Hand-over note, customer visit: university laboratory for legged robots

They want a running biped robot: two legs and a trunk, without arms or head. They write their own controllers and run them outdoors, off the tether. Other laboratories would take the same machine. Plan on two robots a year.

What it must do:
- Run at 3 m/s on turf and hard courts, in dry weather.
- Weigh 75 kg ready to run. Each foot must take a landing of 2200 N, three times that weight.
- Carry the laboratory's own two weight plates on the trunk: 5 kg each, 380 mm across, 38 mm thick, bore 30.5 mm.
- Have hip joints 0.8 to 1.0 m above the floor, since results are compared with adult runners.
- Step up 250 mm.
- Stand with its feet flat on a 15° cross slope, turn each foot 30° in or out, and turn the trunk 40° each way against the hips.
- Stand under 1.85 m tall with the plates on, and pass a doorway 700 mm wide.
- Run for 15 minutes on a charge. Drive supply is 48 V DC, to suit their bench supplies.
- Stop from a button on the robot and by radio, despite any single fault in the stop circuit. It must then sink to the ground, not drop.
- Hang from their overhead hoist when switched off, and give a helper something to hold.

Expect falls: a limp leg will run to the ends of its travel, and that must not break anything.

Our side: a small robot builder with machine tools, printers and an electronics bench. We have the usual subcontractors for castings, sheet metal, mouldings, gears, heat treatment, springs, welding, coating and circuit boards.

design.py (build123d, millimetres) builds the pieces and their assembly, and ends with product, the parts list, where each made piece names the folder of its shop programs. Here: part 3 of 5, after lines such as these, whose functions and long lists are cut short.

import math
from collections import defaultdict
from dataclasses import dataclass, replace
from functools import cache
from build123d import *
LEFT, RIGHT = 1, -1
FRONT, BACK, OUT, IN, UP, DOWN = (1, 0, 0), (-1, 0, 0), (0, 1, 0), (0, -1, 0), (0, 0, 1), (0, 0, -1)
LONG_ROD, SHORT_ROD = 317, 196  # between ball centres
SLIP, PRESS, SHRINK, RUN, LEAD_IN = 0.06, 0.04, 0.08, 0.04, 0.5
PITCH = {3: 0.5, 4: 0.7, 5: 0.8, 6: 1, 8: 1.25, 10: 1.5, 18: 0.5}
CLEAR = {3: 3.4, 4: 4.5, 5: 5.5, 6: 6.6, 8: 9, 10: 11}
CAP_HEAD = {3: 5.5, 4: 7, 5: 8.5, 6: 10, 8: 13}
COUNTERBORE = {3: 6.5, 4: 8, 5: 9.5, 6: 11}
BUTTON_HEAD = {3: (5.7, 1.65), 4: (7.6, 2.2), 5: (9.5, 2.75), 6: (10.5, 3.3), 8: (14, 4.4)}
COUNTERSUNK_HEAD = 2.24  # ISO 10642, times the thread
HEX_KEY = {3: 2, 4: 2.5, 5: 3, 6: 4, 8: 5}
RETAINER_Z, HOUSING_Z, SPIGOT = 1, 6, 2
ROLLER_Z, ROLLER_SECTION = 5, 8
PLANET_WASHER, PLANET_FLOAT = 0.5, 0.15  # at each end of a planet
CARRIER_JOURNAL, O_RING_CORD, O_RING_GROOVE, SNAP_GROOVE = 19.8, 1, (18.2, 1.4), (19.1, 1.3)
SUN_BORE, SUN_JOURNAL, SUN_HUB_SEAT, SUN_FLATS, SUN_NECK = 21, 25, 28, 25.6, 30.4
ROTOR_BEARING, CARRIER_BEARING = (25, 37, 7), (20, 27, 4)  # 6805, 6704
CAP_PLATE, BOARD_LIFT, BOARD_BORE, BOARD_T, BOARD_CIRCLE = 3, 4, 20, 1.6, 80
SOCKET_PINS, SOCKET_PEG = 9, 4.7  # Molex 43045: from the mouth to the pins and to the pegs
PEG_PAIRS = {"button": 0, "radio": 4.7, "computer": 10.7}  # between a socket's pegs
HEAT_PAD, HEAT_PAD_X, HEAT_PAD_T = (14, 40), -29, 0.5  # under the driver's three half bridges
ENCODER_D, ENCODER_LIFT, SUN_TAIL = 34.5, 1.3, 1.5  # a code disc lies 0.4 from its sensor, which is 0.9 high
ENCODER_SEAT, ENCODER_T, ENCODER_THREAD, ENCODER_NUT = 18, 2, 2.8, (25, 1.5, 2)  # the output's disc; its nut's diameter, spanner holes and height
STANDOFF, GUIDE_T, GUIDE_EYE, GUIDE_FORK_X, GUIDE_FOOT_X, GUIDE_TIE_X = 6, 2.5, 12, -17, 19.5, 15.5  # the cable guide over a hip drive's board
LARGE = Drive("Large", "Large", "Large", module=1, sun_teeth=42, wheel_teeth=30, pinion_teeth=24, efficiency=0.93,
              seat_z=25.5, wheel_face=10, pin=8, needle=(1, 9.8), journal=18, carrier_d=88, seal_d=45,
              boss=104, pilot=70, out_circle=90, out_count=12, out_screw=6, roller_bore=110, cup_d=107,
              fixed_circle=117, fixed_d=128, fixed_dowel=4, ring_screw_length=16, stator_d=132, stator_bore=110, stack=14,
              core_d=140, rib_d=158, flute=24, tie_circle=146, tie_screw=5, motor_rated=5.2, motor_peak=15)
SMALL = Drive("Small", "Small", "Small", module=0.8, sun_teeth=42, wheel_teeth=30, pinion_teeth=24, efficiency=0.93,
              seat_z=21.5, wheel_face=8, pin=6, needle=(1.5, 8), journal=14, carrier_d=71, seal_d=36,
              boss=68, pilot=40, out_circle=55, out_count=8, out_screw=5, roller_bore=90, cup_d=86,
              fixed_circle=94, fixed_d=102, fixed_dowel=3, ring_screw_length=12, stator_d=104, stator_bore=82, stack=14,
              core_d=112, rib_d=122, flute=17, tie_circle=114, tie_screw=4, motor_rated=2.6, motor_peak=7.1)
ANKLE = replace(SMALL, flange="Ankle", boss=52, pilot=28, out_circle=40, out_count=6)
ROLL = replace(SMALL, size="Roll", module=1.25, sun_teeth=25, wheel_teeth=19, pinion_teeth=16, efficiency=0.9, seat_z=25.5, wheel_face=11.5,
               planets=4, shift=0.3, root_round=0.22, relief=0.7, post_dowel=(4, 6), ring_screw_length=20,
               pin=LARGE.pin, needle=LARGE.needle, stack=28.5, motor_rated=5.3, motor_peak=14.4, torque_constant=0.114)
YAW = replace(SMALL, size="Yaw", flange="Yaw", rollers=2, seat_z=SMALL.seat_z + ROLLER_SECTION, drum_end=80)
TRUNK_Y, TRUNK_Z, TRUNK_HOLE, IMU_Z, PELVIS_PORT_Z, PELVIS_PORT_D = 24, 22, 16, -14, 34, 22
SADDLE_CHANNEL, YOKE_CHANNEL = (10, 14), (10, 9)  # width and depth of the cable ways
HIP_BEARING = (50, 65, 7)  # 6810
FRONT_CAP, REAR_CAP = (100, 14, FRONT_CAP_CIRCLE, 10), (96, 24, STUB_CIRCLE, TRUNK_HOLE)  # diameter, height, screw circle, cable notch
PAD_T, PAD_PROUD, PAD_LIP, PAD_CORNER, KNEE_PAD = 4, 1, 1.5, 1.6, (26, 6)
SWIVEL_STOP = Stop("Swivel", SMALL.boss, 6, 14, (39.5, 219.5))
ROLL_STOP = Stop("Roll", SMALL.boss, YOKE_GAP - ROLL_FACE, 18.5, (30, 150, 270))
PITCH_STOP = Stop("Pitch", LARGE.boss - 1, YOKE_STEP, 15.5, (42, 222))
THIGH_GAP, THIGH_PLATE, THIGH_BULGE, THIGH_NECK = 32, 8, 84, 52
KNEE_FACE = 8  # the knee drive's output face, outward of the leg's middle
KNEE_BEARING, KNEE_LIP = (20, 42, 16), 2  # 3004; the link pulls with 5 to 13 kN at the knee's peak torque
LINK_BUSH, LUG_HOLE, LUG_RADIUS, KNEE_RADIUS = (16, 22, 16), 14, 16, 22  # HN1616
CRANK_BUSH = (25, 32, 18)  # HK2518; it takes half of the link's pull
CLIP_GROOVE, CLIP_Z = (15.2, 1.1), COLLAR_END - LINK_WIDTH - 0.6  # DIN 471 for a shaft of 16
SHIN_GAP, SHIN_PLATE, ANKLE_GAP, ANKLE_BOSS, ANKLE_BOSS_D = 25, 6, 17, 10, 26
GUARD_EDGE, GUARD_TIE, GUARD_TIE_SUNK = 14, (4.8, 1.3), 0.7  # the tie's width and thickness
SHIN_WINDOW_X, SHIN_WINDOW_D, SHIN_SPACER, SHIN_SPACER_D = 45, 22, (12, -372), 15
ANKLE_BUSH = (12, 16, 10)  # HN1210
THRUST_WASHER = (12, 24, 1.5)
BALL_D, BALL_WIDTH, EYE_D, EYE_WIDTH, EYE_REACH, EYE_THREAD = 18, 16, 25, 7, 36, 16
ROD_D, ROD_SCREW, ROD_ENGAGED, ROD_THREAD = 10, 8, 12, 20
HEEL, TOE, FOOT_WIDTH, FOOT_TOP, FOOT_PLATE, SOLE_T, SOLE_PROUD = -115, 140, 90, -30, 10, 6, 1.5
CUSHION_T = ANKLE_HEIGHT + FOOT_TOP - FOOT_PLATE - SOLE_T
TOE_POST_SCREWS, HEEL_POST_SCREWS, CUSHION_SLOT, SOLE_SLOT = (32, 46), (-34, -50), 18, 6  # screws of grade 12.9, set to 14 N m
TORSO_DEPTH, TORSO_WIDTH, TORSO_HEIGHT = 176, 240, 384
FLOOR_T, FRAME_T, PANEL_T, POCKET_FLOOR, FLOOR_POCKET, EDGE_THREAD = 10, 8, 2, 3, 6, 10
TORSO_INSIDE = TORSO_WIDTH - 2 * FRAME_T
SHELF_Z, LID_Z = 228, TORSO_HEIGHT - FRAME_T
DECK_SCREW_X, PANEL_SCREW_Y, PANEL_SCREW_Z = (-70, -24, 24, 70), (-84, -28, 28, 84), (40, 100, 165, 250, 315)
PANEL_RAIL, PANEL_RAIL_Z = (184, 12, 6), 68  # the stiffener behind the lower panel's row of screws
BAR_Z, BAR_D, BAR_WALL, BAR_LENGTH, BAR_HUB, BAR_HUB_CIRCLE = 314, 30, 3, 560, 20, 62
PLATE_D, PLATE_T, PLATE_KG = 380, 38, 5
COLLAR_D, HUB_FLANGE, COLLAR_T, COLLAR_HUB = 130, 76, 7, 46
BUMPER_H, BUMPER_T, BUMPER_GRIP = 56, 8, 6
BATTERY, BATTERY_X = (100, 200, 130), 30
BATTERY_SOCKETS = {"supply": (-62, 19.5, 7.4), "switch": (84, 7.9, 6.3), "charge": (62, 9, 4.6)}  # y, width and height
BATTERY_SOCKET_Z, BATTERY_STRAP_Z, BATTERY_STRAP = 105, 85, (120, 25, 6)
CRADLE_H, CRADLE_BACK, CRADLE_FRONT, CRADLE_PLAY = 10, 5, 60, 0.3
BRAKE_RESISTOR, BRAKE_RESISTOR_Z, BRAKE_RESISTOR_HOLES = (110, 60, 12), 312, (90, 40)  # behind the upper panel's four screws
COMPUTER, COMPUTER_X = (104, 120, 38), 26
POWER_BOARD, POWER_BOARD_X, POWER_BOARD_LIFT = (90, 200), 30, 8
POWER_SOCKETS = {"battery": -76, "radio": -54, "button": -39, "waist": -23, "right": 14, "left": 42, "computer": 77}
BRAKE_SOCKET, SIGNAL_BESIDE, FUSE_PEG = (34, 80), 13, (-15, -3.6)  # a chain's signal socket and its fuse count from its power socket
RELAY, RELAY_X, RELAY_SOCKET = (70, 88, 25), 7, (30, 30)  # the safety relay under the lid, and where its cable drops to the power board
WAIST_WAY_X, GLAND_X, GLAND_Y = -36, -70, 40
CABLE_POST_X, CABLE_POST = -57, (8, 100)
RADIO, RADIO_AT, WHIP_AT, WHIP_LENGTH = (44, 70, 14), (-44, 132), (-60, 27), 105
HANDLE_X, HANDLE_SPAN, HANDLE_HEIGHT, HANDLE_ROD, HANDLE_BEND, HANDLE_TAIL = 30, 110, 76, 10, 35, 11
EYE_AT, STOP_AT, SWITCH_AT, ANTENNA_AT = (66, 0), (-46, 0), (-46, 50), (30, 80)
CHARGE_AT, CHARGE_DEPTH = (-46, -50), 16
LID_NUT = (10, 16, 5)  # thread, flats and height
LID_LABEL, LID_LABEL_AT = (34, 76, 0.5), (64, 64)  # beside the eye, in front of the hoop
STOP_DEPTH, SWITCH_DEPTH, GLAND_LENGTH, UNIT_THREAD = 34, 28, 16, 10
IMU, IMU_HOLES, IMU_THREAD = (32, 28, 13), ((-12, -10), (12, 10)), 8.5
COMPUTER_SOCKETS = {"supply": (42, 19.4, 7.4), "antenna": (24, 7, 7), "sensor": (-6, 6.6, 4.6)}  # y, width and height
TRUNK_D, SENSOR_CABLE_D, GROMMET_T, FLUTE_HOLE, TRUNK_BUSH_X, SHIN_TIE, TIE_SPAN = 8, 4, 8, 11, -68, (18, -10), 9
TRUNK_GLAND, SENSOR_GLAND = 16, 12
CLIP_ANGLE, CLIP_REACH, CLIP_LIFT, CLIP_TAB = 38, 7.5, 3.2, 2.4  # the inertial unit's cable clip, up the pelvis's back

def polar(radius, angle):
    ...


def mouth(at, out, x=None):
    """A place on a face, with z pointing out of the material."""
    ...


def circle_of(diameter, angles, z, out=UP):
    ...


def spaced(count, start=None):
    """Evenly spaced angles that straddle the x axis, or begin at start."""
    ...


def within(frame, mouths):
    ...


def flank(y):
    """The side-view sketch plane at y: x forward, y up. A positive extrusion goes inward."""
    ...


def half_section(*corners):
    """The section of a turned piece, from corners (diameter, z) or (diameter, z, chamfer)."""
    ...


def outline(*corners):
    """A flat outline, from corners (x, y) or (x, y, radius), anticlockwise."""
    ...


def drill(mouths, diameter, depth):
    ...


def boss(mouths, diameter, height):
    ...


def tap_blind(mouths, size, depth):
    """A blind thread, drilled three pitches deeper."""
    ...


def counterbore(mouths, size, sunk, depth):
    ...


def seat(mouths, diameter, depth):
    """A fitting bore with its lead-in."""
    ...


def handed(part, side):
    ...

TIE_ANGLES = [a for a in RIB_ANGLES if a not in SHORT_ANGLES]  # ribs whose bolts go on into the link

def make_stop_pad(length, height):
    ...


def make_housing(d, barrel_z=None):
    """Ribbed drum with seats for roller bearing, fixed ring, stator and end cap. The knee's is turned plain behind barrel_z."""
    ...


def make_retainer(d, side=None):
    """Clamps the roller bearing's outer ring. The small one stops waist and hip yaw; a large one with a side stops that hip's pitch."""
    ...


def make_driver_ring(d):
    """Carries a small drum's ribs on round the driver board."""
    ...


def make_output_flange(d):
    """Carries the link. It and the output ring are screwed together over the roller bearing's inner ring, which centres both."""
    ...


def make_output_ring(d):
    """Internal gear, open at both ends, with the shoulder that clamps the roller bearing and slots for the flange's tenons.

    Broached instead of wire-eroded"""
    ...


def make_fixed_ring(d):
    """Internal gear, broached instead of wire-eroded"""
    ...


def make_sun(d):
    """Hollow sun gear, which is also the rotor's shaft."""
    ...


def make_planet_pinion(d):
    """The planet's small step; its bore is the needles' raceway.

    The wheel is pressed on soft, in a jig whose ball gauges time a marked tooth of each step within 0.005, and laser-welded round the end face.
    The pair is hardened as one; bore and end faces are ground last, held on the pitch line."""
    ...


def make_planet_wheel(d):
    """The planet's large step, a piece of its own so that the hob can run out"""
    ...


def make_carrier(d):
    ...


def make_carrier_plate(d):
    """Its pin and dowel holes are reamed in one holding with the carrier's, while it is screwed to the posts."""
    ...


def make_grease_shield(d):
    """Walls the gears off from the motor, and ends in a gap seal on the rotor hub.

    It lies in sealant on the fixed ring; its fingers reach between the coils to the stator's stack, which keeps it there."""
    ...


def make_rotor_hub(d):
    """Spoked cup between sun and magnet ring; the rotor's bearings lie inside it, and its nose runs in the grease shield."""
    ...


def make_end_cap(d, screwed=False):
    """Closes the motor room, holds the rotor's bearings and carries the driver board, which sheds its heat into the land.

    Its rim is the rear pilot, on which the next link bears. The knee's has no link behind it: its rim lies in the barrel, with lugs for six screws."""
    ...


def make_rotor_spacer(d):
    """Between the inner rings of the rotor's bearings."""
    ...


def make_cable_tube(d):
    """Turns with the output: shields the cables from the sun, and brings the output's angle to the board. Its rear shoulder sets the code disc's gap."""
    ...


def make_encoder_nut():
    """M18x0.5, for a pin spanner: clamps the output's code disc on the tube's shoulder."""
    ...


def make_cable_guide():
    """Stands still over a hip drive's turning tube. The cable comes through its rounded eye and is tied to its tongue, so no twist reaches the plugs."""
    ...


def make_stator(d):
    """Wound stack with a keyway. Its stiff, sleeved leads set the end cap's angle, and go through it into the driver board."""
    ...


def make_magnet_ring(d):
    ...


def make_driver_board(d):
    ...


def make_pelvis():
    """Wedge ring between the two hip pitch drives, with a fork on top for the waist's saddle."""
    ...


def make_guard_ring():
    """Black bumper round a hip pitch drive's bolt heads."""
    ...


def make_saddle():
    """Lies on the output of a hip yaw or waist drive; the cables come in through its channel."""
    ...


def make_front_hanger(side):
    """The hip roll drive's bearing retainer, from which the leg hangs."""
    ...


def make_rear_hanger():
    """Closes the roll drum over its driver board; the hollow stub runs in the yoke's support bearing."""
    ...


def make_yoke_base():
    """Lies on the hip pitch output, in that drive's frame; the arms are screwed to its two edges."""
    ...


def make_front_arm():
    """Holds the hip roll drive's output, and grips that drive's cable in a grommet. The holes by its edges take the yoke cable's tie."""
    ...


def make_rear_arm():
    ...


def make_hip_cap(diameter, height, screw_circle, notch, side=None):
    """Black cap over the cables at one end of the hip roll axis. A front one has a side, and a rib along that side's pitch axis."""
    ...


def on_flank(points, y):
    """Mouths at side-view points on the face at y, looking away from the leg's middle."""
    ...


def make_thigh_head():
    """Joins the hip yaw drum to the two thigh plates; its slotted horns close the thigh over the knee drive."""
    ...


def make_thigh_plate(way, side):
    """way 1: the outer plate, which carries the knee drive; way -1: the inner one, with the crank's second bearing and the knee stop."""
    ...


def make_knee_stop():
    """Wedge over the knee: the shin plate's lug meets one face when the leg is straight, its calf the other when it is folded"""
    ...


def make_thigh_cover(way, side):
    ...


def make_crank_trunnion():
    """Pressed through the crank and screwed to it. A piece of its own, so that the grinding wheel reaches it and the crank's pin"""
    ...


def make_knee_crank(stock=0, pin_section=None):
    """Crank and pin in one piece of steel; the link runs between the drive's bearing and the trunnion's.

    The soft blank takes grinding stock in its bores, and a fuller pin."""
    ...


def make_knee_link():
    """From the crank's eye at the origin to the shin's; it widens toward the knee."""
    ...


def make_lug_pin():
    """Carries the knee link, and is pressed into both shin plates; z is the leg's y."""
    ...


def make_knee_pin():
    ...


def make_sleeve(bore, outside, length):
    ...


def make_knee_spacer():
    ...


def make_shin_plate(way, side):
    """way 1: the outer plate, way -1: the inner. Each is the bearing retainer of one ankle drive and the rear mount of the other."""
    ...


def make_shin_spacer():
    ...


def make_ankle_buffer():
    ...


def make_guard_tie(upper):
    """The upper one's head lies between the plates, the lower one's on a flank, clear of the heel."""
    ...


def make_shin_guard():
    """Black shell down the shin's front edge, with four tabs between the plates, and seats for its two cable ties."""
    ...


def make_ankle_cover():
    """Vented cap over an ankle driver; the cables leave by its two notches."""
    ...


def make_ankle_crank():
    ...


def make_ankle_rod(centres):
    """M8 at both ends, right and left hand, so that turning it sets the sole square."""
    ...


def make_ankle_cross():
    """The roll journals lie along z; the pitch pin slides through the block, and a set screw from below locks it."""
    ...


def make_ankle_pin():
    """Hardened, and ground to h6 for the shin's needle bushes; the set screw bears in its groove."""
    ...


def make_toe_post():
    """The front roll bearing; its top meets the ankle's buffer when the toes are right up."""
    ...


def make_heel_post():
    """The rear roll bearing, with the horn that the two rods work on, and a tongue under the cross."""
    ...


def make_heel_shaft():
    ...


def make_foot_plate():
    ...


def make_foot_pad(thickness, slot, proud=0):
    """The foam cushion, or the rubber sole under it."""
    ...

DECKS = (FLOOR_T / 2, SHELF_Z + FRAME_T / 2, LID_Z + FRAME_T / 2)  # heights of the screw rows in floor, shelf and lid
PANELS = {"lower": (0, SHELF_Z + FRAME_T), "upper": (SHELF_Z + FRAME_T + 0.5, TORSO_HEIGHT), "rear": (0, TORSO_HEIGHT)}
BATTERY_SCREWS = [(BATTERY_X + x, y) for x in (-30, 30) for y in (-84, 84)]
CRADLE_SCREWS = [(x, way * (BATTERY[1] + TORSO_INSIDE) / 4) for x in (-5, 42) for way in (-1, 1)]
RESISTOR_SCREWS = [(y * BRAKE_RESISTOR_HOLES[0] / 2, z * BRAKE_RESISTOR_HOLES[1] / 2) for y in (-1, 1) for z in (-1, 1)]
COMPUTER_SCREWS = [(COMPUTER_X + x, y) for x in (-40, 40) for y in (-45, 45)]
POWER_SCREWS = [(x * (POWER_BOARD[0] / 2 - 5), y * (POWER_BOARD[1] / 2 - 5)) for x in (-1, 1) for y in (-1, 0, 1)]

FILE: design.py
RELAY_SCREWS = [(RELAY_X + x, y) for x in (-25, 25) for y in (-30, 30)]
RADIO_SCREWS = [(RADIO_AT[0], RADIO_AT[1] + z) for z in (-2, 28)]
POWER_BOARD_PLACE = Pos(POWER_BOARD_X, 0, SHELF_Z + FRAME_T + POWER_BOARD_LIFT)
RADIO_PORT = (RADIO_AT[0], RADIO_AT[1] - 20)
GLANDS, CABLE_POSTS = ([(x, y) for y in (GLAND_Y, -GLAND_Y, 0)] for x in (GLAND_X, CABLE_POST_X))


def on_deck(points, z, out=UP):
    return [mouth((x, y, z), out) for x, y in points]

def deck_edge_holes(thickness):
    sides = [m for way in (-1, 1) for m in on_flank([(x, thickness / 2) for x in DECK_SCREW_X], way * TORSO_INSIDE / 2)]
    return sides + [mouth((way * TORSO_DEPTH / 2, y, thickness / 2), (way, 0, 0)) for way in (-1, 1) for y in PANEL_SCREW_Y]


def side_edge_holes():
    return [mouth((way * TORSO_DEPTH / 2, (TORSO_WIDTH - FRAME_T) / 2, z), (way, 0, 0)) for way in (-1, 1) for z in PANEL_SCREW_Z]


def deck(thickness):
    """Floor, shelf or lid: a plate with tapped holes in all four edges."""
    Box(TORSO_DEPTH, TORSO_INSIDE, thickness, align=(Align.CENTER, Align.CENTER, Align.MIN))
    tap_blind(deck_edge_holes(thickness), 4, EDGE_THREAD)


def make_torso_floor():
    with BuildPart() as floor:
        deck(FLOOR_T)
        with BuildSketch(), GridLocations(0, 168, 1, 2):  # pockets
            RectangleRounded(140, 24, 9)
        extrude(amount=FLOOR_POCKET, mode=Mode.SUBTRACT)
        seat([mouth((0, 0, 0), DOWN)], SMALL.cap_d, SPIGOT)
        drill(circle_of(SMALL.tie_circle, TIE_ANGLES, FLOOR_T), SMALL.tie_screw, FLOOR_T)
        drill([Pos(WAIST_WAY_X, 0, FLOOR_T)], 26, FLOOR_T)
        drill(on_deck(CABLE_POSTS, FLOOR_T), 4, FLOOR_T)
        drill(on_deck(GLANDS[:2], FLOOR_T), TRUNK_GLAND, FLOOR_T)
        drill(on_deck(GLANDS[2:], FLOOR_T), SENSOR_GLAND, FLOOR_T)
        drill(on_deck(CRADLE_SCREWS, FLOOR_T), 4, FLOOR_T)
        drill(on_deck(BATTERY_SCREWS, FLOOR_T), CLEAR[5], FLOOR_T)
    return floor.part


def make_battery_cradle():
    """Guides the pack's sides and stops its back, so that its screws find their holes"""
    stop, side, half = BATTERY_X - BATTERY[0] / 2, BATTERY[1] / 2 + CRADLE_PLAY, TORSO_INSIDE / 2 - 0.5
    rail = [(CRADLE_FRONT, half), (CRADLE_FRONT, side + 5), (CRADLE_FRONT - 12, side), (stop, side, 10)]
    with BuildPart() as cradle:
        extrude(outline((stop - CRADLE_BACK, half, 3), (stop - CRADLE_BACK, -half, 3), *[(x, -y, *r) for x, y, *r in rail], *rail[::-1]), CRADLE_H)
        drill(on_deck(CRADLE_SCREWS, CRADLE_H), CLEAR[4], CRADLE_H)
    return cradle.part


def make_torso_shelf():
    """Carries the power board above and the computer below"""
    with BuildPart() as shelf:
        deck(FRAME_T)
        with BuildSketch():
            with Locations((-48, 0)):
                RectangleRounded(48, 184, 9)
            with Locations((COMPUTER_X + 2, 0)):
                RectangleRounded(60, 184, 9)
        extrude(amount=FRAME_T, mode=Mode.SUBTRACT)
        drill(on_deck(COMPUTER_SCREWS, FRAME_T), CLEAR[4], FRAME_T)
        drill(on_deck([(POWER_BOARD_X + x, y) for x, y in POWER_SCREWS], FRAME_T), 3, FRAME_T)
    return shelf.part


def make_torso_lid():
    with BuildPart() as lid:
        deck(FRAME_T)
        with BuildSketch(), Locations((-13, 0)):  # pocket
            RectangleRounded(116, 184, 9)
        extrude(amount=FRAME_T - POCKET_FLOOR, mode=Mode.SUBTRACT)
        drill(on_deck([EYE_AT], FRAME_T), 10, FRAME_T)
        drill(on_deck(RELAY_SCREWS, FRAME_T), CLEAR[4], FRAME_T)
        drill(on_deck([STOP_AT], FRAME_T), 22.3, FRAME_T)  # IEC 60947-5-1 panel hole
        drill(on_deck([SWITCH_AT, CHARGE_AT], FRAME_T), 16.2, FRAME_T)  # IEC 60947-5-1 panel hole
        drill(on_deck([ANTENNA_AT], FRAME_T), 6.5, FRAME_T)  # SMA bulkhead
        drill(on_deck([(HANDLE_X, way * HANDLE_SPAN / 2) for way in (-1, 1)], FRAME_T), CLEAR[HANDLE_ROD], FRAME_T)
    return lid.part


def make_torso_side(side):
    """The right one also carries the radio stop's receiver."""
    inside, face = TORSO_INSIDE / 2, TORSO_WIDTH / 2
    with BuildPart() as plate:
        with BuildSketch(flank(face)):
            Rectangle(TORSO_DEPTH, TORSO_HEIGHT, align=(Align.CENTER, Align.MIN))
        extrude(amount=FRAME_T)
        with BuildSketch(flank(inside)):  # pockets
            with Locations((0, (FLOOR_T + SHELF_Z) / 2)), GridLocations(78, 0, 2, 1):
                RectangleRounded(66, SHELF_Z - FLOOR_T - 12, 9)
            with Locations((0, (SHELF_Z + TORSO_HEIGHT) / 2)), GridLocations(108, 0, 2, 1):
                RectangleRounded(36, LID_Z - SHELF_Z - 20, 9)
        extrude(amount=POCKET_FLOOR - FRAME_T, mode=Mode.SUBTRACT)
        drill(on_flank([(x, z) for x in DECK_SCREW_X for z in DECKS], face), CLEAR[4], FRAME_T)
        drill(on_flank([(0, BAR_Z)], face), BAR_D + 0.5, FRAME_T)
        drill(within(mouth((0, face, BAR_Z), OUT), circle_of(BAR_HUB_CIRCLE, spaced(4), 0)), 5, FRAME_T)
        tap_blind(side_edge_holes(), 4, EDGE_THREAD)
        if side == RIGHT:
            drill(on_flank(RADIO_SCREWS, face), CLEAR[3], FRAME_T)
            drill(on_flank([RADIO_PORT], face), 18, FRAME_T)
    return handed(plate.part, side)


def panel_screws(which):
    """(y, z) of a panel's screws."""
    edge = (TORSO_WIDTH - FRAME_T) / 2
    points = [(y, z) for y in PANEL_SCREW_Y for z in DECKS] + [(y, z) for y in (-edge, edge) for z in PANEL_SCREW_Z]
    points += [(y, PANEL_RAIL_Z) for y in PANEL_SCREW_Y if which == "lower"]
    return [(y, z) for y, z in points if PANELS[which][0] < z < PANELS[which][1]]


def make_panel(which):
    low, high = PANELS[which]
    with BuildPart() as panel:
        with BuildSketch():
            with Locations((0, low)):
                RectangleRounded(TORSO_WIDTH, high - low, 2, align=(Align.CENTER, Align.MIN))
            with Locations(*panel_screws(which), *[(y, BRAKE_RESISTOR_Z + z) for y, z in RESISTOR_SCREWS if which == "upper"]):
                Circle(CLEAR[4] / 2, mode=Mode.SUBTRACT)
        extrude(amount=PANEL_T)
    return panel.part


def make_panel_rail():
    with BuildPart() as rail:
        Box(*PANEL_RAIL, align=(Align.CENTER, Align.CENTER, Align.MAX))
        drill([Pos(y, 0, 0) for y in PANEL_SCREW_Y], 4, PANEL_RAIL[2])
    return rail.part


def make_bumper():
    """Black band across the foot of the chest or the back, with a block round each corner; it shares the panel's screws."""
    with BuildPart() as bumper:
        with BuildSketch() as shape:
            Rectangle(TORSO_WIDTH, BUMPER_H, align=(Align.CENTER, Align.MIN))
            fillet(shape.vertices().group_by(Axis.Y)[-1], 4)
        extrude(amount=BUMPER_T)
        with BuildSketch(Plane.XY.offset(BUMPER_T + 4)), GridLocations(TORSO_WIDTH - 30, 0, 2, 1):
            RectangleRounded(46, 36, 7)
        extrude(amount=-44)
        fillet(bumper.edges().group_by(Axis.Z)[-1], 3)
        Box(TORSO_WIDTH + 5, BUMPER_H, TORSO_DEPTH, align=(Align.CENTER, Align.MIN, Align.MAX), mode=Mode.SUBTRACT)
        with BuildSketch(Plane.XY.offset(BUMPER_GRIP)), Locations((0, PANEL_SCREW_Z[0])), GridLocations(TORSO_WIDTH, 0, 2, 1):
            SlotCenterToCenter(FRAME_T, COUNTERBORE[4] + 0.5)  # the outer counterbores open to the sides
        extrude(amount=BUMPER_T, mode=Mode.SUBTRACT)
        counterbore([Pos(y, z, BUMPER_T + 4) for y, z in panel_screws("lower") if z < BUMPER_H], 4, BUMPER_T + 4 - BUMPER_GRIP, BUMPER_T + 4)
    return bumper.part


def make_bar_collar(flange, screwed=False):
    """Locks on the bar with two set screws: the hub on the torso's side, or the wide collar outside a weight plate."""
    with BuildPart() as collar:
        revolve(half_section((BAR_D + 0.2, 0, LEAD_IN), (flange, 0), (flange, COLLAR_T, 1), (COLLAR_HUB, COLLAR_T), (COLLAR_HUB, BAR_HUB, 1),
                             (BAR_D + 0.2, BAR_HUB, LEAD_IN)), Axis.Z)
        drill(collar_set_screws(COLLAR_HUB / 2), 6, COLLAR_HUB / 4)
        if screwed:
            drill(circle_of(BAR_HUB_CIRCLE, spaced(4), COLLAR_T), CLEAR[5], COLLAR_T)
    return collar.part


def collar_set_screws(radius):
    return [mouth((*polar(radius, a), (COLLAR_T + BAR_HUB) / 2), (*polar(1, a), 0)) for a in (0, 90)]


def make_crossbar():
    return make_sleeve(BAR_D - 2 * BAR_WALL, BAR_D, BAR_LENGTH)  # takes plates with the standard 30.5 bore


def make_handle():
    """Hoop for a helper's hand or leash, threaded at both ends; the hoist takes the lifting eye. z = 0 is the lid's top."""
    half = HANDLE_SPAN / 2
    with BuildPart() as handle:
        with BuildLine(Plane.YZ):
            FilletPolyline((-half, -HANDLE_TAIL), (-half, HANDLE_HEIGHT), (half, HANDLE_HEIGHT), (half, -HANDLE_TAIL), radius=HANDLE_BEND)
        with BuildSketch(Plane.XY.offset(-HANDLE_TAIL)), Locations((0, -half)):
            Circle(HANDLE_ROD / 2)
        sweep()
    return handle.part


def make_power_board():
    with BuildPart() as board:
        with BuildSketch():
            Rectangle(*POWER_BOARD)
            with Locations(*POWER_SCREWS):
                Circle(1.6, mode=Mode.SUBTRACT)
        extrude(amount=BOARD_T)
        pegs = {POWER_SOCKETS[name] + way * pair / 2 for name, pair in PEG_PAIRS.items() for way in (-1, 1)}
        drill([Pos(SOCKET_PEG - POWER_BOARD[0] / 2, y, BOARD_T) for y in pegs], 3, BOARD_T)
        drill([Pos(FUSE_PEG[0], POWER_SOCKETS[leg] + FUSE_PEG[1], BOARD_T) for leg in ("left", "right")], 2.4, BOARD_T)
    return board.part


# ======== Bought parts


def make_screw(kind, size, length):
    """Socket screws; the origin is on the face that bears."""
    width, height = {"Cap": (CAP_HEAD.get(size), size), "Button": BUTTON_HEAD.get(size), "Tapping": (5.6, 2.4)}.get(kind, (size, 0))
    with BuildPart() as screw:
        Cylinder(size / 2, length, align=(Align.CENTER, Align.CENTER, Align.MAX))
        if kind == "Countersunk":
            Cone(size / 2, COUNTERSUNK_HEAD * size / 2, (COUNTERSUNK_HEAD - 1) * size / 2, align=(Align.CENTER, Align.CENTER, Align.MAX))
        elif kind == "Cap":
            boss([Location()], width, height)
        elif height:
            revolve(half_section((0, 0), (width, 0), (width, 0.15 * height), (0.8 * width, 0.6 * height), (0.45 * width, height), (0, height)), Axis.Z)
        with BuildSketch(Plane.XY.offset(height)):
            RegularPolygon(HEX_KEY[round(size)] / 2, 6, major_radius=False)
        extrude(amount=-0.4 * size, mode=Mode.SUBTRACT)
    return screw.part


def make_nut(size, flats, height):
    with BuildPart() as nut:
        with BuildSketch():
            RegularPolygon(flats / 2, 6, major_radius=False)
            Circle(size / 2, mode=Mode.SUBTRACT)
        extrude(amount=height)
    return nut.part


def make_dowel(size, length, puller=0):
    with BuildPart() as dowel:
        revolve(half_section((0, 0), (size, 0, LEAD_IN), (size, length, LEAD_IN), (0, length)), Axis.Z)
        if puller:
            drill([Pos(0, 0, length)], puller, size)
    return dowel.part


def make_bearing_ring(sizes, outer):
    """The outer ring includes the rolling elements and seals."""
    bore, outside, width = sizes
    parting = bore + 0.32 * (outside - bore)
    return make_sleeve(parting + 0.1, outside, width) if outer else make_sleeve(bore, parting, width)


def make_needle_cup(bore, outside, width):
    return make_sleeve(bore + RUN, outside, width)


def make_needle_set(d):
    bore, row, end = d.pin + RUN, d.needle[1], d.planet_length
    with BuildPart() as needles:
        revolve(half_section((bore, 0), (d.cage_d, 0), (d.cage_d, row), (d.cage_d - 0.2, row), (d.cage_d - 0.2, end - row),
                             (d.cage_d, end - row), (d.cage_d, end), (bore, end)), Axis.Z)
    return needles.part


def make_o_ring():
    with BuildPart() as ring:
        Torus((O_RING_GROOVE[0] + O_RING_CORD) / 2, O_RING_CORD / 2)
    return ring.part


def make_snap_ring():
    root, width = SNAP_GROOVE
    with BuildPart() as ring:
        add(make_sleeve(root, root + 3, width - 0.1))
        Box(root, 2, root, align=(Align.MIN, Align.CENTER, Align.CENTER), mode=Mode.SUBTRACT)
    return ring.part


def make_standoff():
    with BuildPart() as standoff:
        with BuildSketch():
            RegularPolygon(2.5, 6, major_radius=False)
        extrude(amount=STANDOFF)
        boss([mouth((0, 0, 0), DOWN)], 3, 8)
        drill([Pos(0, 0, STANDOFF)], 3, STANDOFF - 1.5)
    return standoff.part


def make_cable_clip():
    """P-clip; the origin is under its screw, and the cable runs along x."""
    with BuildPart() as clip:
        with BuildSketch(Plane.YZ):
            add(outline((-4, 0), (CLIP_REACH, 0), (CLIP_REACH, CLIP_TAB), (-4, CLIP_TAB)))
            with Locations((CLIP_REACH, CLIP_LIFT)):
                Circle(CLIP_LIFT)
                Circle(SENSOR_CABLE_D / 2, mode=Mode.SUBTRACT)
        extrude(amount=4, both=True)
        drill([Pos(0, 0, CLIP_TAB)], CLEAR[3], CLIP_TAB)
    return clip.part


def make_rotor_encoder():
    """Code disc, with a cup that sits on the sun's tail."""
    face, cup = BOARD_LIFT - ENCODER_LIFT, SUN_JOURNAL + SLIP
    with BuildPart() as disc:
        revolve(half_section((cup, 0), (cup + 3.5, 0), (cup + 3.5, 1), (ENCODER_D, 1), (ENCODER_D, face), (BOARD_BORE, face),
                             (BOARD_BORE, SUN_TAIL), (cup, SUN_TAIL)), Axis.Z)
    return disc.part


def make_circlip():
    bore = CLIP_GROOVE[0] / 2
    with BuildPart() as clip:
        with BuildSketch():
            Circle(bore + 2.2)
            Rectangle(bore + 3.7, 8, align=(Align.MIN, Align.CENTER))
            Circle(bore, mode=Mode.SUBTRACT)
            Rectangle(2 * bore, 1, align=(Align.MIN, Align.CENTER), mode=Mode.SUBTRACT)
            with Locations((bore + 1.8, 0)), GridLocations(0, 4.5, 1, 2):
                Circle(0.85, mode=Mode.SUBTRACT)
        extrude(amount=1)
    return clip.part


def make_rod_eye():
    """Female rod end: the ball's axis is x, the shank runs along z."""
    with BuildPart() as eye:
        Cylinder(EYE_D / 2, EYE_WIDTH, rotation=(0, 90, 0))
        revolve(half_section((0, 10), (6, 10), (12.5, 17), (12.5, EYE_REACH), (0, EYE_REACH)), Axis.Z)
        Sphere((BALL_D + RUN) / 2, rotation=(0, 90, 0), mode=Mode.SUBTRACT)
        drill([Pos(0, 0, EYE_REACH)], ROD_SCREW, EYE_THREAD)
    return eye.part


def make_rod_ball():
    with BuildPart() as ball:
        Sphere(BALL_D / 2)
        Cylinder(5.5, BALL_WIDTH)
        Box(BALL_D + 1, BALL_D + 1, BALL_WIDTH, mode=Mode.INTERSECT)
        Cylinder(4.05, BALL_WIDTH, mode=Mode.SUBTRACT)
    return ball.part


def make_weight_plate():
    with BuildPart() as plate:
        add(make_sleeve(BAR_D + 0.5, PLATE_D, PLATE_T))
        fillet(plate.edges().filter_by(GeomType.CIRCLE).group_by(SortBy.RADIUS)[-1], 7)
    return plate.part


def make_unit(sizes, holes, screw, through=False, sockets=()):
    """A cased unit that stands on z = 0, with tapped or through holes, and sockets (mouth, width, height)."""
    with BuildPart() as unit:
        with BuildSketch():
            RectangleRounded(*sizes[:2], min(sizes) / 5)
        extrude(amount=sizes[2])
        chamfer(unit.edges().group_by(Axis.Z)[-1], 0.5)
        drill(on_deck(holes, 0, DOWN), CLEAR[screw] if through else screw, sizes[2] if through else UNIT_THREAD)
        for at, width, height in sockets:
            with Locations(at):
                Box(width, height, height - 1, align=(Align.CENTER, Align.CENTER, Align.MAX), mode=Mode.SUBTRACT)
    return unit.part


def make_battery(case):
    """The pack's case, with the strap by which it is drawn out."""
    length, width, height = BATTERY_STRAP
    with BuildPart() as pack:
        with BuildSketch(Plane.XY.offset(BATTERY_STRAP_Z)), Locations((BATTERY[0] / 2, 0)):
            SlotOverall(length, 2 * height, rotation=90)
            SlotOverall(length - 3, 2 * height - 3, rotation=90, mode=Mode.SUBTRACT)
        extrude(amount=width / 2, both=True)
        add(case)
    return pack.part


def make_radio(case):
    """The receiver, with its elbow antenna hanging behind the torso's edge."""
    elbow = (*WHIP_AT, RADIO[2] / 2)
    with BuildPart() as radio:
        revolve(Pos(*elbow) * Rot(90, 0, 0) * half_section((0, -6), (10, -6, 2), (10, 25), (7, WHIP_LENGTH, 1.5), (0, WHIP_LENGTH)), Axis(elbow, OUT))
        boss([mouth(elbow, FRONT)], 8, -WHIP_AT[0] - RADIO[0] / 2)
        add(case)
    return radio.part


def make_gland(size, bore):
    with BuildPart() as gland:
        revolve(half_section((0, -8), (size, -8), (size, 5), (size + 3, 5), (size + 3, GLAND_LENGTH, 2), (0, GLAND_LENGTH)), Axis.Z)
        with BuildSketch():
            RegularPolygon((size + 3) / 2, 6, major_radius=False)
        extrude(amount=3.5)
        drill([Pos(0, 0, GLAND_LENGTH)], bore, GLAND_LENGTH + 8)
    return gland.part


def make_slot_grommet(channel):
    with BuildPart() as grommet:
        with BuildSketch():
            Rectangle(*channel)
            Circle(TRUNK_D / 2, mode=Mode.SUBTRACT)
        extrude(amount=-GROMMET_T)
    return grommet.part


def make_lifting_eye():
    with BuildPart() as eye:
        revolve(half_section((0, -17), (10, -17), (10, 0), (25, 0), (22, 8), (0, 8)), Axis.Z)
        with Locations(mouth((0, 0, 23), FRONT)):
            Torus(17.5, 5)
    return eye.part


def make_stop_button():
    with BuildPart() as button:
        revolve(half_section((0, -STOP_DEPTH), (21, -STOP_DEPTH), (21, -12), (22, -12), (22, 0), (29, 0), (29, 6), (18, 6), (18, 13), (40, 13), (40, 24, 4), (0, 24)), Axis.Z)
    return button.part


def make_main_switch():
    with BuildPart() as switch:
        revolve(half_section((0, -SWITCH_DEPTH), (14, -SWITCH_DEPTH), (14, -12), (16, -12), (16, 0), (18, 0), (18, 2, 0.8), (0, 2)), Axis.Z)
    return switch.part


def make_charge_socket():
    with BuildPart() as socket:
        revolve(half_section((0, -CHARGE_DEPTH), (12, -CHARGE_DEPTH), (12, -12), (16, -12), (16, 0), (19, 0), (19, 2), (16, 2), (16, 7, 0.8), (0, 7)), Axis.Z)
    return socket.part


def make_cable_post():
    diameter, height = CABLE_POST
    with BuildPart() as post:
        revolve(half_section((0, -8), (4, -8), (4, 0), (diameter, 0), (diameter, height, LEAD_IN), (0, height)), Axis.Z)
    return post.part


def make_bar_plug():
    bore = BAR_D - 2 * BAR_WALL
    with BuildPart() as plug:
        revolve(half_section((0, 0), (bore - 6, 0), (bore - 6, -12), (bore - 2, -12), (bore - 2, 0), (BAR_D, 0), (BAR_D, 3, 1.5), (0, 3)), Axis.Z)
        with Locations(*[(0, 0, -z) for z in (4, 7, 10)]):
            add(make_sleeve(bore - 3, bore + PRESS, 0.8))
    return plug.part


def make_pad(length, width, thickness):
    with BuildPart() as pad:
        Box(length, width, thickness, align=(Align.CENTER, Align.CENTER, Align.MIN))
    return pad.part


def make_antenna():
    with BuildPart() as antenna:
        revolve(half_section((0, -11), (6.35, -11), (6.35, 0), (10, 0), (10, 20), (6, 80, 1), (0, 80)), Axis.Z)
    return antenna.part


# ======== Parts list

pieces, listing = {}, {}
ALLOY, FRAME_ALLOY, GEAR_STEEL, SHAFT_STEEL = "aluminium 7075-T6", "aluminium 6061-T6", "case-hardening steel 16MnCr5", "alloy steel 42CrMo4"
BLACK, PANEL_PAINT = "#1d1e22 plastic", "#69746a paint"
SIDE_NAME, WAY_NAME = {LEFT: "Left", RIGHT: "Right"}, {1: "outer", -1: "inner"}


def thread(size, start, end, male=False, pitch=None):
    return {"male": male, "d": size, "pitch": pitch or PITCH[size], "from": start, "to": end}


def made(name, shape, material=ALLOY, finish=None, **more):
    finish = finish or (BLACK if material == "PA12" else "aluminium" if "aluminium" in material else "steel")
    pieces[name], listing[name] = shape, {"folder": name.lower().replace(" ", "_"), "material": material, "finish": finish, **more}


def bought(name, shape, sold_as, **more):
    pieces[name], listing[name] = shape, {"bought": sold_as, **more}


def bought_bearing(name, sizes, sold_as, grams=None):
    for ring, share in (("inner", 0.35), ("outer", 0.65)):
        more = {"material": "bearing steel 100Cr6", "finish": "steel", "grams": round(grams * share)} if grams else {}
        bought(f"{name} {ring} ring", make_bearing_ring(sizes, ring == "outer"), sold_as, **more)


def screw(kind, size, length):
    name = f"{kind} screw {'' if kind == 'Tapping' else 'M'}{size}x{length}"
    if name not in pieces:
        standard = {"Cap": "ISO4762 M", "Button": "ISO7380 M", "Countersunk": "ISO10642 M", "Set": "ISO4026 M", "Tapping": "TAPPING "}[kind]
        bought(name, make_screw(kind, size, length), f"{standard}{size}x{length}")
    return name


def dowel(size, length):
    name = f"Dowel {size}x{length:g}"
    if name not in pieces:
        sold_as = f"{size}x{length:g}, ground to m6, ordered to length" if length % 1 else f"ISO 8734 {size}x{length:g}"
        bought(name, make_dowel(size, length), f"hardened dowel pin {sold_as}", material="bearing steel 100Cr6", finish="steel")
    return name


def board_name(d):
    return "Large driver board" if d is LARGE else "Driver board"


def spacer_name(d):
    return "Roll rotor spacer" if d is ROLL else "Rotor spacer"


def needles_name(d):
    return "Roll needle set" if d is ROLL else "Needle set" if d is LARGE else "Small needle cage"


def list_drive_pieces():
    steel = {"material": "bearing steel 100Cr6", "finish": "steel"}
    for d, stator_grams, magnet_grams in ((LARGE, 560, 200), (SMALL, 380, 120), (ROLL, 715, 242)):
        motor = (f"frameless brushless motor {d.stator_d}x{d.stack} with a winding thermistor, 48 V, {d.torque_constant} N m/A, "
                 f"{d.motor_rated} N m rated, {d.motor_peak} N m peak")
        made(f"{d.size} fixed ring", make_fixed_ring(d), SHAFT_STEEL)
        made(f"{d.size} sun", make_sun(d), GEAR_STEEL)
        made(f"{d.size} planet wheel", make_planet_wheel(d), GEAR_STEEL)
        made(f"{d.size} planet pinion", make_planet_pinion(d), GEAR_STEEL)
        made(f"{d.size} carrier", make_carrier(d))
        made(f"{d.size} rotor hub", make_rotor_hub(d))
        made(f"{d.size} end cap", make_end_cap(d))
        made(f"{d.size} carrier plate", make_carrier_plate(d))
        bought(f"{d.size} stator", make_stator(d), motor, material="copper", finish="copper", grams=stator_grams)
        bought(f"{d.size} rotor", make_magnet_ring(d), motor, material="steel", finish="blackened steel", grams=magnet_grams)
    for d in (LARGE, SMALL, ROLL, YAW):
        made(f"{d.size} housing", make_housing(d))
        made(f"{d.size} output ring", make_output_ring(d), SHAFT_STEEL)
        made(f"{d.size} cable tube", make_cable_tube(d), threads=[thread(ENCODER_SEAT, (0, 0, d.tube_end), (0, 0, d.tube_end - ENCODER_THREAD), True)])
    made("Encoder nut", make_encoder_nut(), threads=[thread(ENCODER_SEAT, (0, 0, 0), (0, 0, ENCODER_NUT[2]))])
    made("Cable guide", make_cable_guide(), "PA12")
    bought("Small needle cage", make_sleeve(SMALL.pin + RUN, SMALL.cage_d, 2 * SMALL.needle[1]),
           "needle roller bearing cage K6x9x8 and K6x9x8", **steel)
    # A row bears 10 kN at rest, and gets 2.4 kN at the hip roll drive's peak torque
    for d in (LARGE, ROLL):
        bought(needles_name(d), make_needle_set(d), "full-complement needle roller bearing: two rows of 28 needles DIN 5402 1x9.8 and a spacer ring", **steel)
    bought("Carrier O-ring", make_o_ring(), f"O-ring 18x{O_RING_CORD} NBR 70", material="rubber NBR", finish="black rubber")
    bought("Carrier snap ring", make_snap_ring(), "snap ring (circlip without lugs) for a shaft of 20", material="spring steel", finish="blackened steel", flexible=True)
    bought("Guide standoff", make_standoff(), f"hexagon standoff M3x{STANDOFF}, male and female", material="steel", finish="zinc steel",
           threads=[thread(3, (0, 0, 0), (0, 0, -8), True), thread(3, (0, 0, STANDOFF), (0, 0, 1.5))])
    bought_bearing("Yaw roller bearing", (YAW.roller_bore, YAW.roller_d, ROLLER_SECTION),
                   "full-complement crossed roller bearing CRBS 908 V UU with lip seals, 90x106x8, one of a flush-ground pair", 140)
    for d, roller_grams in ((LARGE, 160), (SMALL, 130)):
        made(f"{d.series} retainer", make_retainer(d))
        made(f"{d.series} grease shield", make_grease_shield(d), "PA12")
        bought(f"Planet washer {d.pin}", make_sleeve(d.pin + 0.1, d.pin + 6, PLANET_WASHER),
               f"hardened and ground thrust washer {d.pin}x{d.pin + 6}x{PLANET_WASHER}", **steel)
        made(board_name(d), make_driver_board(d), "FR4", "green plastic")
        bought_bearing(f"{d.series} roller bearing", (d.roller_bore, d.roller_d, ROLLER_SECTION),
                       f"crossed roller bearing CRBS {d.roller_bore}8 UU with lip seals, {d.roller_bore}x{d.roller_d}x{ROLLER_SECTION}", roller_grams)
    for d in (LARGE, SMALL, ANKLE, YAW):
        made(f"{d.flange} output flange", make_output_flange(d), SHAFT_STEEL)
    for d in (SMALL, ROLL):
        made(spacer_name(d), make_rotor_spacer(d))
    for side in SIDE_NAME:
        made(f"{SIDE_NAME[side]} hip retainer", make_retainer(LARGE, side))
    made("Knee housing", make_housing(LARGE, THIGH_GAP - KNEE_FACE))
    made("Knee end cap", make_end_cap(LARGE, screwed=True))
    made("Driver ring", make_driver_ring(SMALL))
    made("Yaw driver ring", make_driver_ring(YAW))
    bought_bearing("Rotor bearing", ROTOR_BEARING, "BEARING 6805")
    bought_bearing("Carrier bearing", CARRIER_BEARING, "thin-section ball bearing 6704, 20x27x4", 6)
    # With poles 1.5 wide, a disc's field at the other disc's sensor is under 0.5% of that sensor's own
    for name, shape, bore in (("Rotor", make_rotor_encoder(), SUN_JOURNAL), ("Output", make_sleeve(ENCODER_SEAT + RUN, ENCODER_D, ENCODER_T), ENCODER_SEAT)):
        bought(f"{name} encoder ring", shape, f"axial nonius encoder ring magnet on a steel carrier, 32 and 31 pole pairs, {bore}x{ENCODER_D}",
               material="steel", finish="blackened steel", grams=8)
    bought("Heat pad", make_pad(*HEAT_PAD, HEAT_PAD_T), f"insulating thermal gap pad 6 W/m K, 0.75 thick, squeezed to {HEAT_PAD_T}", material="silicone", finish="grey rubber", grams=1)

def list_leg_pieces():
    steel = {"material": "bearing steel 100Cr6", "finish": "steel"}
    made("Pelvis", make_pelvis())
    made("Guard ring", make_guard_ring(), "PA12")
    made("Saddle", make_saddle())
    for side in SIDE_NAME:
        made(f"{SIDE_NAME[side]} front hanger", make_front_hanger(side))
        made(f"{SIDE_NAME[side]} hip front cap", make_hip_cap(*FRONT_CAP, side), "PA12")
    made("Rear hanger", make_rear_hanger())
    made("Yoke base", make_yoke_base())
    made("Yoke front arm", make_front_arm())
    made("Yoke rear arm", make_rear_arm())
    made("Hip rear cap", make_hip_cap(*REAR_CAP), "PA12")
    made("Thigh head", make_thigh_head())
    for side, way in ((side, way) for side in SIDE_NAME for way in WAY_NAME):
        which = f"{SIDE_NAME[side]} {WAY_NAME[way]}"
        made(f"{which} thigh plate", make_thigh_plate(way, side))
        made(f"{which} thigh cover", make_thigh_cover(way, side), "PA12")
        made(f"{which} shin plate", make_shin_plate(way, side))
    made("Knee crank", make_knee_crank(), GEAR_STEEL)
    made("Crank trunnion", make_crank_trunnion(), GEAR_STEEL)
    made("Knee stop", make_knee_stop())
    made("Knee link", make_knee_link())
    made("Lug pin", make_lug_pin(), GEAR_STEEL)
    made("Knee pin", make_knee_pin(), SHAFT_STEEL)
    made("Knee spacer", make_knee_spacer())
    made("Shin spacer", make_shin_spacer())
    made("Ankle buffer", make_ankle_buffer(), "TPU", "black rubber")
    made("Shin guard", make_shin_guard(), "PA12")
    made("Ankle cover", make_ankle_cover(), "PA12")
    made("Ankle crank", make_ankle_crank())
    made("Long ankle rod", make_ankle_rod(LONG_ROD), "stainless steel 303")
    made("Short ankle rod", make_ankle_rod(SHORT_ROD), "stainless steel 303")
    made("Ankle cross", make_ankle_cross(), GEAR_STEEL)
    made("Ankle pin", make_ankle_pin(), GEAR_STEEL)
    made("Toe post", make_toe_post())
    made("Heel post", make_heel_post())
    made("Heel shaft", make_heel_shaft(), SHAFT_STEEL)
    made("Foot plate", make_foot_plate(), finish="#1d1e22 paint")
    made("Foot cushion", make_foot_pad(CUSHION_T, CUSHION_SLOT), "foam", "black foam")  # EVA as for running shoes
    made("Sole", make_foot_pad(SOLE_T, SOLE_SLOT, SOLE_PROUD), "rubber NR", "#2c6663 rubber")
    bought_bearing("Hip bearing", HIP_BEARING, "sealed ball bearing 6810 2RS, 50x65x7", 52)
    bought_bearing("Knee bearing", KNEE_BEARING, "sealed double-row angular contact ball bearing 3004 2RS, 20x42x16", 90)
    bought("Link bush", make_needle_cup(*LINK_BUSH), "full-complement drawn cup needle bearing HN1616", grams=18, **steel)
    bought("Crank bush", make_needle_cup(*CRANK_BUSH), "sealed drawn cup needle bearing HK2518 RS", grams=29, **steel)
    bought("Ankle bush", make_needle_cup(*ANKLE_BUSH), "full-complement drawn cup needle bearing HN1210", grams=5, **steel)
    bought("Pull dowel", make_dowel(6, 16, puller=4), "hardened dowel pin with an M4 pulling thread ISO 8735 6x16", **steel)
    for name, size in (*[(stop.name, stop.pad) for stop in (SWIVEL_STOP, ROLL_STOP, PITCH_STOP)], ("Knee", KNEE_PAD)):
        made(f"{name} stop pad", make_stop_pad(*size), "TPU", "black rubber")
    for name in ("Upper", "Lower"):
        bought(f"{name} guard tie", make_guard_tie(name == "Upper"), f"nylon cable tie {GUARD_TIE[0]}x300", material="PA6", finish=BLACK, flexible=True)
    for name, hole in (("Cable grommet", TRUNK_HOLE), ("Slim grommet", FLUTE_HOLE)):
        bought(name, make_sleeve(TRUNK_D, hole, GROMMET_T), f"split rubber cable grommet {TRUNK_D}x{hole}x{GROMMET_T}", material="rubber EPDM", finish="black rubber")
    for name, channel in (("Slot grommet", SADDLE_CHANNEL), ("Yoke grommet", YOKE_CHANNEL)):
        bought(name, make_slot_grommet(channel), f"split rubber cable grommet for a slot {channel[0]}x{channel[1]}, bore {TRUNK_D}", material="rubber EPDM", finish="black rubber")
    bought("Cable clip", make_cable_clip(), f"nylon P-clip for a cable of {SENSOR_CABLE_D}", material="PA6", finish=BLACK)
    bought("Window grommet", make_sleeve(SHIN_WINDOW_D - 4, SHIN_WINDOW_D, SHIN_PLATE), f"rubber cable grommet for a hole of {SHIN_WINDOW_D}", material="rubber EPDM", finish="black rubber")
    bought("Thrust washer", make_sleeve(THRUST_WASHER[0] + 0.2, *THRUST_WASHER[1:]), "PTFE-lined bronze thrust washer 12x24x1.5", material="bronze", finish="bronze")
    bought("Link clip", make_circlip(), "circlip DIN 471 for a shaft of 16", material="spring steel", finish="blackened steel", flexible=True)
    bought("Knee washer", make_sleeve(8.4, 24, 2), "large washer ISO 7093 M8", material="steel", finish="zinc steel")
    for hand in ("Right", "Left"):
        sold_as = f"female rod end M8 {hand.lower()} hand, high misalignment"
        bought(f"{hand} hand rod eye", make_rod_eye(), sold_as, threads=[thread(8, (0, 0, EYE_REACH), (0, 0, EYE_REACH - EYE_THREAD))], **steel)
        bought(f"{hand} hand rod ball", make_rod_ball(), sold_as, **steel)
    bought("Right hand lock nut", make_nut(8, 13, 4), "ISO4035 M8")
    bought("Left hand lock nut", make_nut(8, 13, 4), "thin nut M8 left hand", material="steel", finish="zinc steel", threads=[thread(8, (0, 0, 0), (0, 0, 4))])


def list_torso_pieces():
    def unit(name, sold_as, sizes, holes, size, finish, grams, sockets=()):
        bought(name, make_unit(sizes, holes, size, sockets=sockets), sold_as, material="aluminium", finish=finish, grams=grams,
               threads=[thread(size, (x, y, 0), (x, y, UNIT_THREAD)) for x, y in holes])

    made("Torso floor", make_torso_floor())
    made("Torso shelf", make_torso_shelf(), FRAME_ALLOY)
    made("Torso lid", make_torso_lid())
    for side in SIDE_NAME:
        made(f"{SIDE_NAME[side]} torso side", make_torso_side(side), FRAME_ALLOY)
    for which in PANELS:
        made(f"{which.capitalize()} panel", make_panel(which), "aluminium 5052-H32", PANEL_PAINT)
    made("Panel rail", make_panel_rail(), FRAME_ALLOY)
    made("Battery cradle", make_battery_cradle(), "PA12")
    made("Bumper", make_bumper(), "PA12")
    made("Bar hub", make_bar_collar(HUB_FLANGE, screwed=True), FRAME_ALLOY)
    made("Plate collar", make_bar_collar(COLLAR_D), FRAME_ALLOY, "#55555a paint")
    made("Crossbar", make_crossbar(), "structural steel S355", "blackened steel")
    made("Tether hoop", make_handle(), "stainless steel 304")
    made("Power board", make_power_board(), "FR4", "green plastic")
    bought("Weight plate", make_weight_plate(), f"solid composite weight plate {PLATE_KG} kg, {PLATE_D}x{PLATE_T}", material="PVC", finish="#3c3b3d plastic", grams=1000 * PLATE_KG)
    unit("Battery", "lithium-ion battery pack 13S4P 48 V 16 Ah, 60 A and 120 A for 10 s, with a 60 A fuse, BMS protection, charge port and thermistor, "
         "in a case with tapped feet and a strap", BATTERY,
         [(x - BATTERY_X, y) for x, y in BATTERY_SCREWS], 5, "#27466e plastic", 4400,
         [(mouth((-BATTERY[0] / 2, y, BATTERY_SOCKET_Z), BACK), *size) for y, *size in BATTERY_SOCKETS.values()])
    pieces["Battery"] = make_battery(pieces["Battery"])
    unit("Brake resistor", "flat aluminium-cased braking resistor 2 ohm 100 W, with screw terminals", BRAKE_RESISTOR, RESISTOR_SCREWS, 4, "aluminium", 160)
    unit("Computer", "fanless real-time computer 18-60 V 25 W, three CAN FD ports, two digital inputs, a relay output, Wi-Fi", COMPUTER,
         [(x - COMPUTER_X, y) for x, y in COMPUTER_SCREWS], 4, "dark grey paint", 600,
         [(mouth((-COMPUTER[0] / 2, -y, COMPUTER[2] / 2), BACK), *size) for y, *size in COMPUTER_SOCKETS.values()])
    unit("Safety relay", "two-channel emergency stop safety relay 36-60 V 3 W with cross-short detection and monitored reset, "
         "one instant contact and two delayed by 3 s", RELAY, [(x - RELAY_X, y) for x, y in RELAY_SCREWS], 4, "yellow paint", 220,
         [(mouth((RELAY_SOCKET[0] - RELAY_X, -RELAY_SOCKET[1], RELAY[2]), UP, OUT), 16.4, 7.4)])
    unit("Radio stop", "radio stop receiver 18-60 V 1 W with two safety contacts and a start contact", RADIO, [(0, z - RADIO_AT[1]) for _, z in RADIO_SCREWS], 3, BLACK, 60)
    pieces["Radio stop"] = make_radio(pieces["Radio stop"])
    bought("Inertial unit", make_unit(IMU, IMU_HOLES, 3, True, [(mouth((0, -IMU[1] / 2, IMU[2] / 2), IN), *COMPUTER_SOCKETS["sensor"][1:])]),
           "inertial measurement unit 5 V, RS-232", material="aluminium", finish="#d9701e paint", grams=12)
    bought("Stop button", make_stop_button(), "latching emergency stop switch 22 mm, 2 NC with positive opening, 60 V 2 A", material="PA6", finish="red plastic", grams=35,
           threads=[thread(22, (0, 0, 0), (0, 0, -12), True, 1)])
    bought("Stop button nut", make_nut(22, 26, 4), "panel nut M22x1", material="PA6", finish=BLACK, threads=[thread(22, (0, 0, 0), (0, 0, 4), pitch=1)])
    bought("Main switch", make_main_switch(), "latching push switch 16 mm, 60 V 1 A", material="stainless steel", finish="steel", grams=15,
           threads=[thread(16, (0, 0, 0), (0, 0, -12), True, 1)])
    bought("Charge socket", make_charge_socket(), "two-pole panel socket 16 mm with a cap, 60 V 7 A", material="brass", finish="chrome", grams=15,
           threads=[thread(16, (0, 0, 0), (0, 0, -12), True, 1)])
    for name in ("Main switch", "Charge socket"):
        bought(f"{name} nut", make_nut(16, 19, 3), "panel nut M16x1", material="brass", finish="chrome", threads=[thread(16, (0, 0, 0), (0, 0, 3), pitch=1)])
    bought("Cable post", make_cable_post(), "round standoff 8x100 with an M4 stud", material="aluminium", finish="aluminium", threads=[thread(4, (0, 0, 0), (0, 0, -8), True)])
    bought("Bar plug", make_bar_plug(), f"ribbed end plug for a tube of {BAR_D}x{BAR_WALL}", material="HDPE", finish=BLACK)
    bought("Antenna", make_antenna(), "Wi-Fi antenna on an SMA bulkhead", material="ABS", finish=BLACK, grams=10, threads=[thread(6.35, (0, 0, 0), (0, 0, -11), True, 0.7)])
    bought("Antenna nut", make_nut(6.35, 8, 2), "SMA panel nut", material="brass", finish="brass", threads=[thread(6.35, (0, 0, 0), (0, 0, 2), pitch=0.7)])
    bought("Lifting eye", make_lifting_eye(), "eye bolt DIN 580 M10", material="steel", finish="blackened steel", threads=[thread(10, (0, 0, 0), (0, 0, -17), True)])
    bought("Lid nut", make_nut(*LID_NUT), "ISO4035 M10")
    bought("Lid label", make_pad(*LID_LABEL), "self-adhesive printed label: eye for hanging, hoop for steadying, neither for catching a fall",
           material="PVC", finish="yellow paint", grams=2)
    bought("Board spacer", make_sleeve(3.2, 6, POWER_BOARD_LIFT), f"nylon spacer 3.2x6x{POWER_BOARD_LIFT}", material="PA6", finish="white plastic")
    for name, size, bore in (("Trunk gland", TRUNK_GLAND, TRUNK_D), ("Sensor gland", SENSOR_GLAND, SENSOR_CABLE_D)):
        bought(name, make_gland(size, bore), f"nylon cable gland M{size}x1.5, closed to {bore}", material="PA6", finish=BLACK, threads=[thread(size, (0, 0, 0), (0, 0, -8), True, 1.5)])


def reamed_pairs():
    """The piece that a set of dowels is pressed into, and the one through whose holes it is reamed."""
    mates = {f"{d.size} carrier": [f"{d.size} carrier plate"] for d in (LARGE, SMALL, ROLL)}
    for drum, d in (("Large", LARGE), ("Knee", LARGE), ("Small", SMALL), ("Yaw", SMALL), ("Roll", ROLL)):
        mates[f"{drum} housing"] = [f"{d.size} fixed ring"]
    sides = SIDE_NAME.values()
    mates["Saddle"] = ["Pelvis", "Rear hanger", *[f"{side} front hanger" for side in sides]]
    mates["Yoke base"] = ["Yoke front arm", "Yoke rear arm"]
    mates["Thigh head"] = [f"{side} {way} thigh plate" for side in sides for way in WAY_NAME.values()]
    mates["Knee stop"] = [f"{side} inner thigh plate" for side in sides]
    mates["Toe post"] = mates["Heel post"] = ["Foot plate"]
    return [[piece, mate] for piece in mates for mate in mates[piece]]


# ======== Putting it together

places, bodies = defaultdict(list), defaultdict(list, pelvis=[])
joins, joints, couples, loops, drives, harnesses = [], [], [], [], [], []


def point(frame, at=(0, 0, 0)):
    return [round(v, 3) for v in (frame * Pos(*at)).position]


def direction(frame, way=UP):
    return [round(v, 6) for v in (frame * Pos(*way)).position - frame.position]


def turned_about(at, axis, angle):
    return Pos(*at) * Location((0, 0, 0), axis, angle) * Pos(*at).inverse()


def place(piece, body, at):
    places[piece].append(at)
    bodies[body].append(name := f"{piece}-{len(places[piece])}")
    return name


def copies(piece):
    return [at * pieces[piece] for at in places[piece]]


def hinge(name, on, moves, frame, way=UP, at=(0, 0, 0), span=None, posed=0):
    joints.append({"name": name, "type": "hinge", "on": on, "moves": moves, "at": point(frame, at), "axis": direction(frame, way),
                   **({"range": [round(end - posed, 1) for end in span]} if span else {})})


class Bench:
    """A sub-assembly: places copies, and notes the order in which they go on."""

    def __init__(self, name):
        self.name, self.steps = name, []

    def step(self, names, way=None, travel=40):
        self.steps.append({"put": names, **({"from": way, "travel": travel} if self.steps else {})})

    def put(self, piece, body, at, way=None, travel=40, **joined):
        """One copy, which comes along its own z unless a way is given; press=copy and the like join it."""
        name = place(piece, body, at)
        self.step([name], way or direction(at), travel)
        joins.extend([name, other, how] for how, other in joined.items())
        return name

    def fasten(self, piece, body, mouths, press=None):
        names = [place(piece, body, at) for at in mouths]
        self.step(names, direction(mouths[0]), math.ceil(pieces[piece].bounding_box().size.Z) + 45)
        joins.extend([name, press, "press"] for name in names if press)
        return names

    def bearing(self, piece, inner_body, outer_body, at, way):
        rings = [place(f"{piece} inner ring", inner_body, at), place(f"{piece} outer ring", outer_body, at)]
        self.step(rings, way)
        return rings

    def take(self, bench, way=None, travel=100):
        self.steps.append({"group": bench.name, "steps": bench.steps})
        self.steps.append({"put": [f"@{bench.name}"], **({"from": way, "travel": travel} if way else {})})
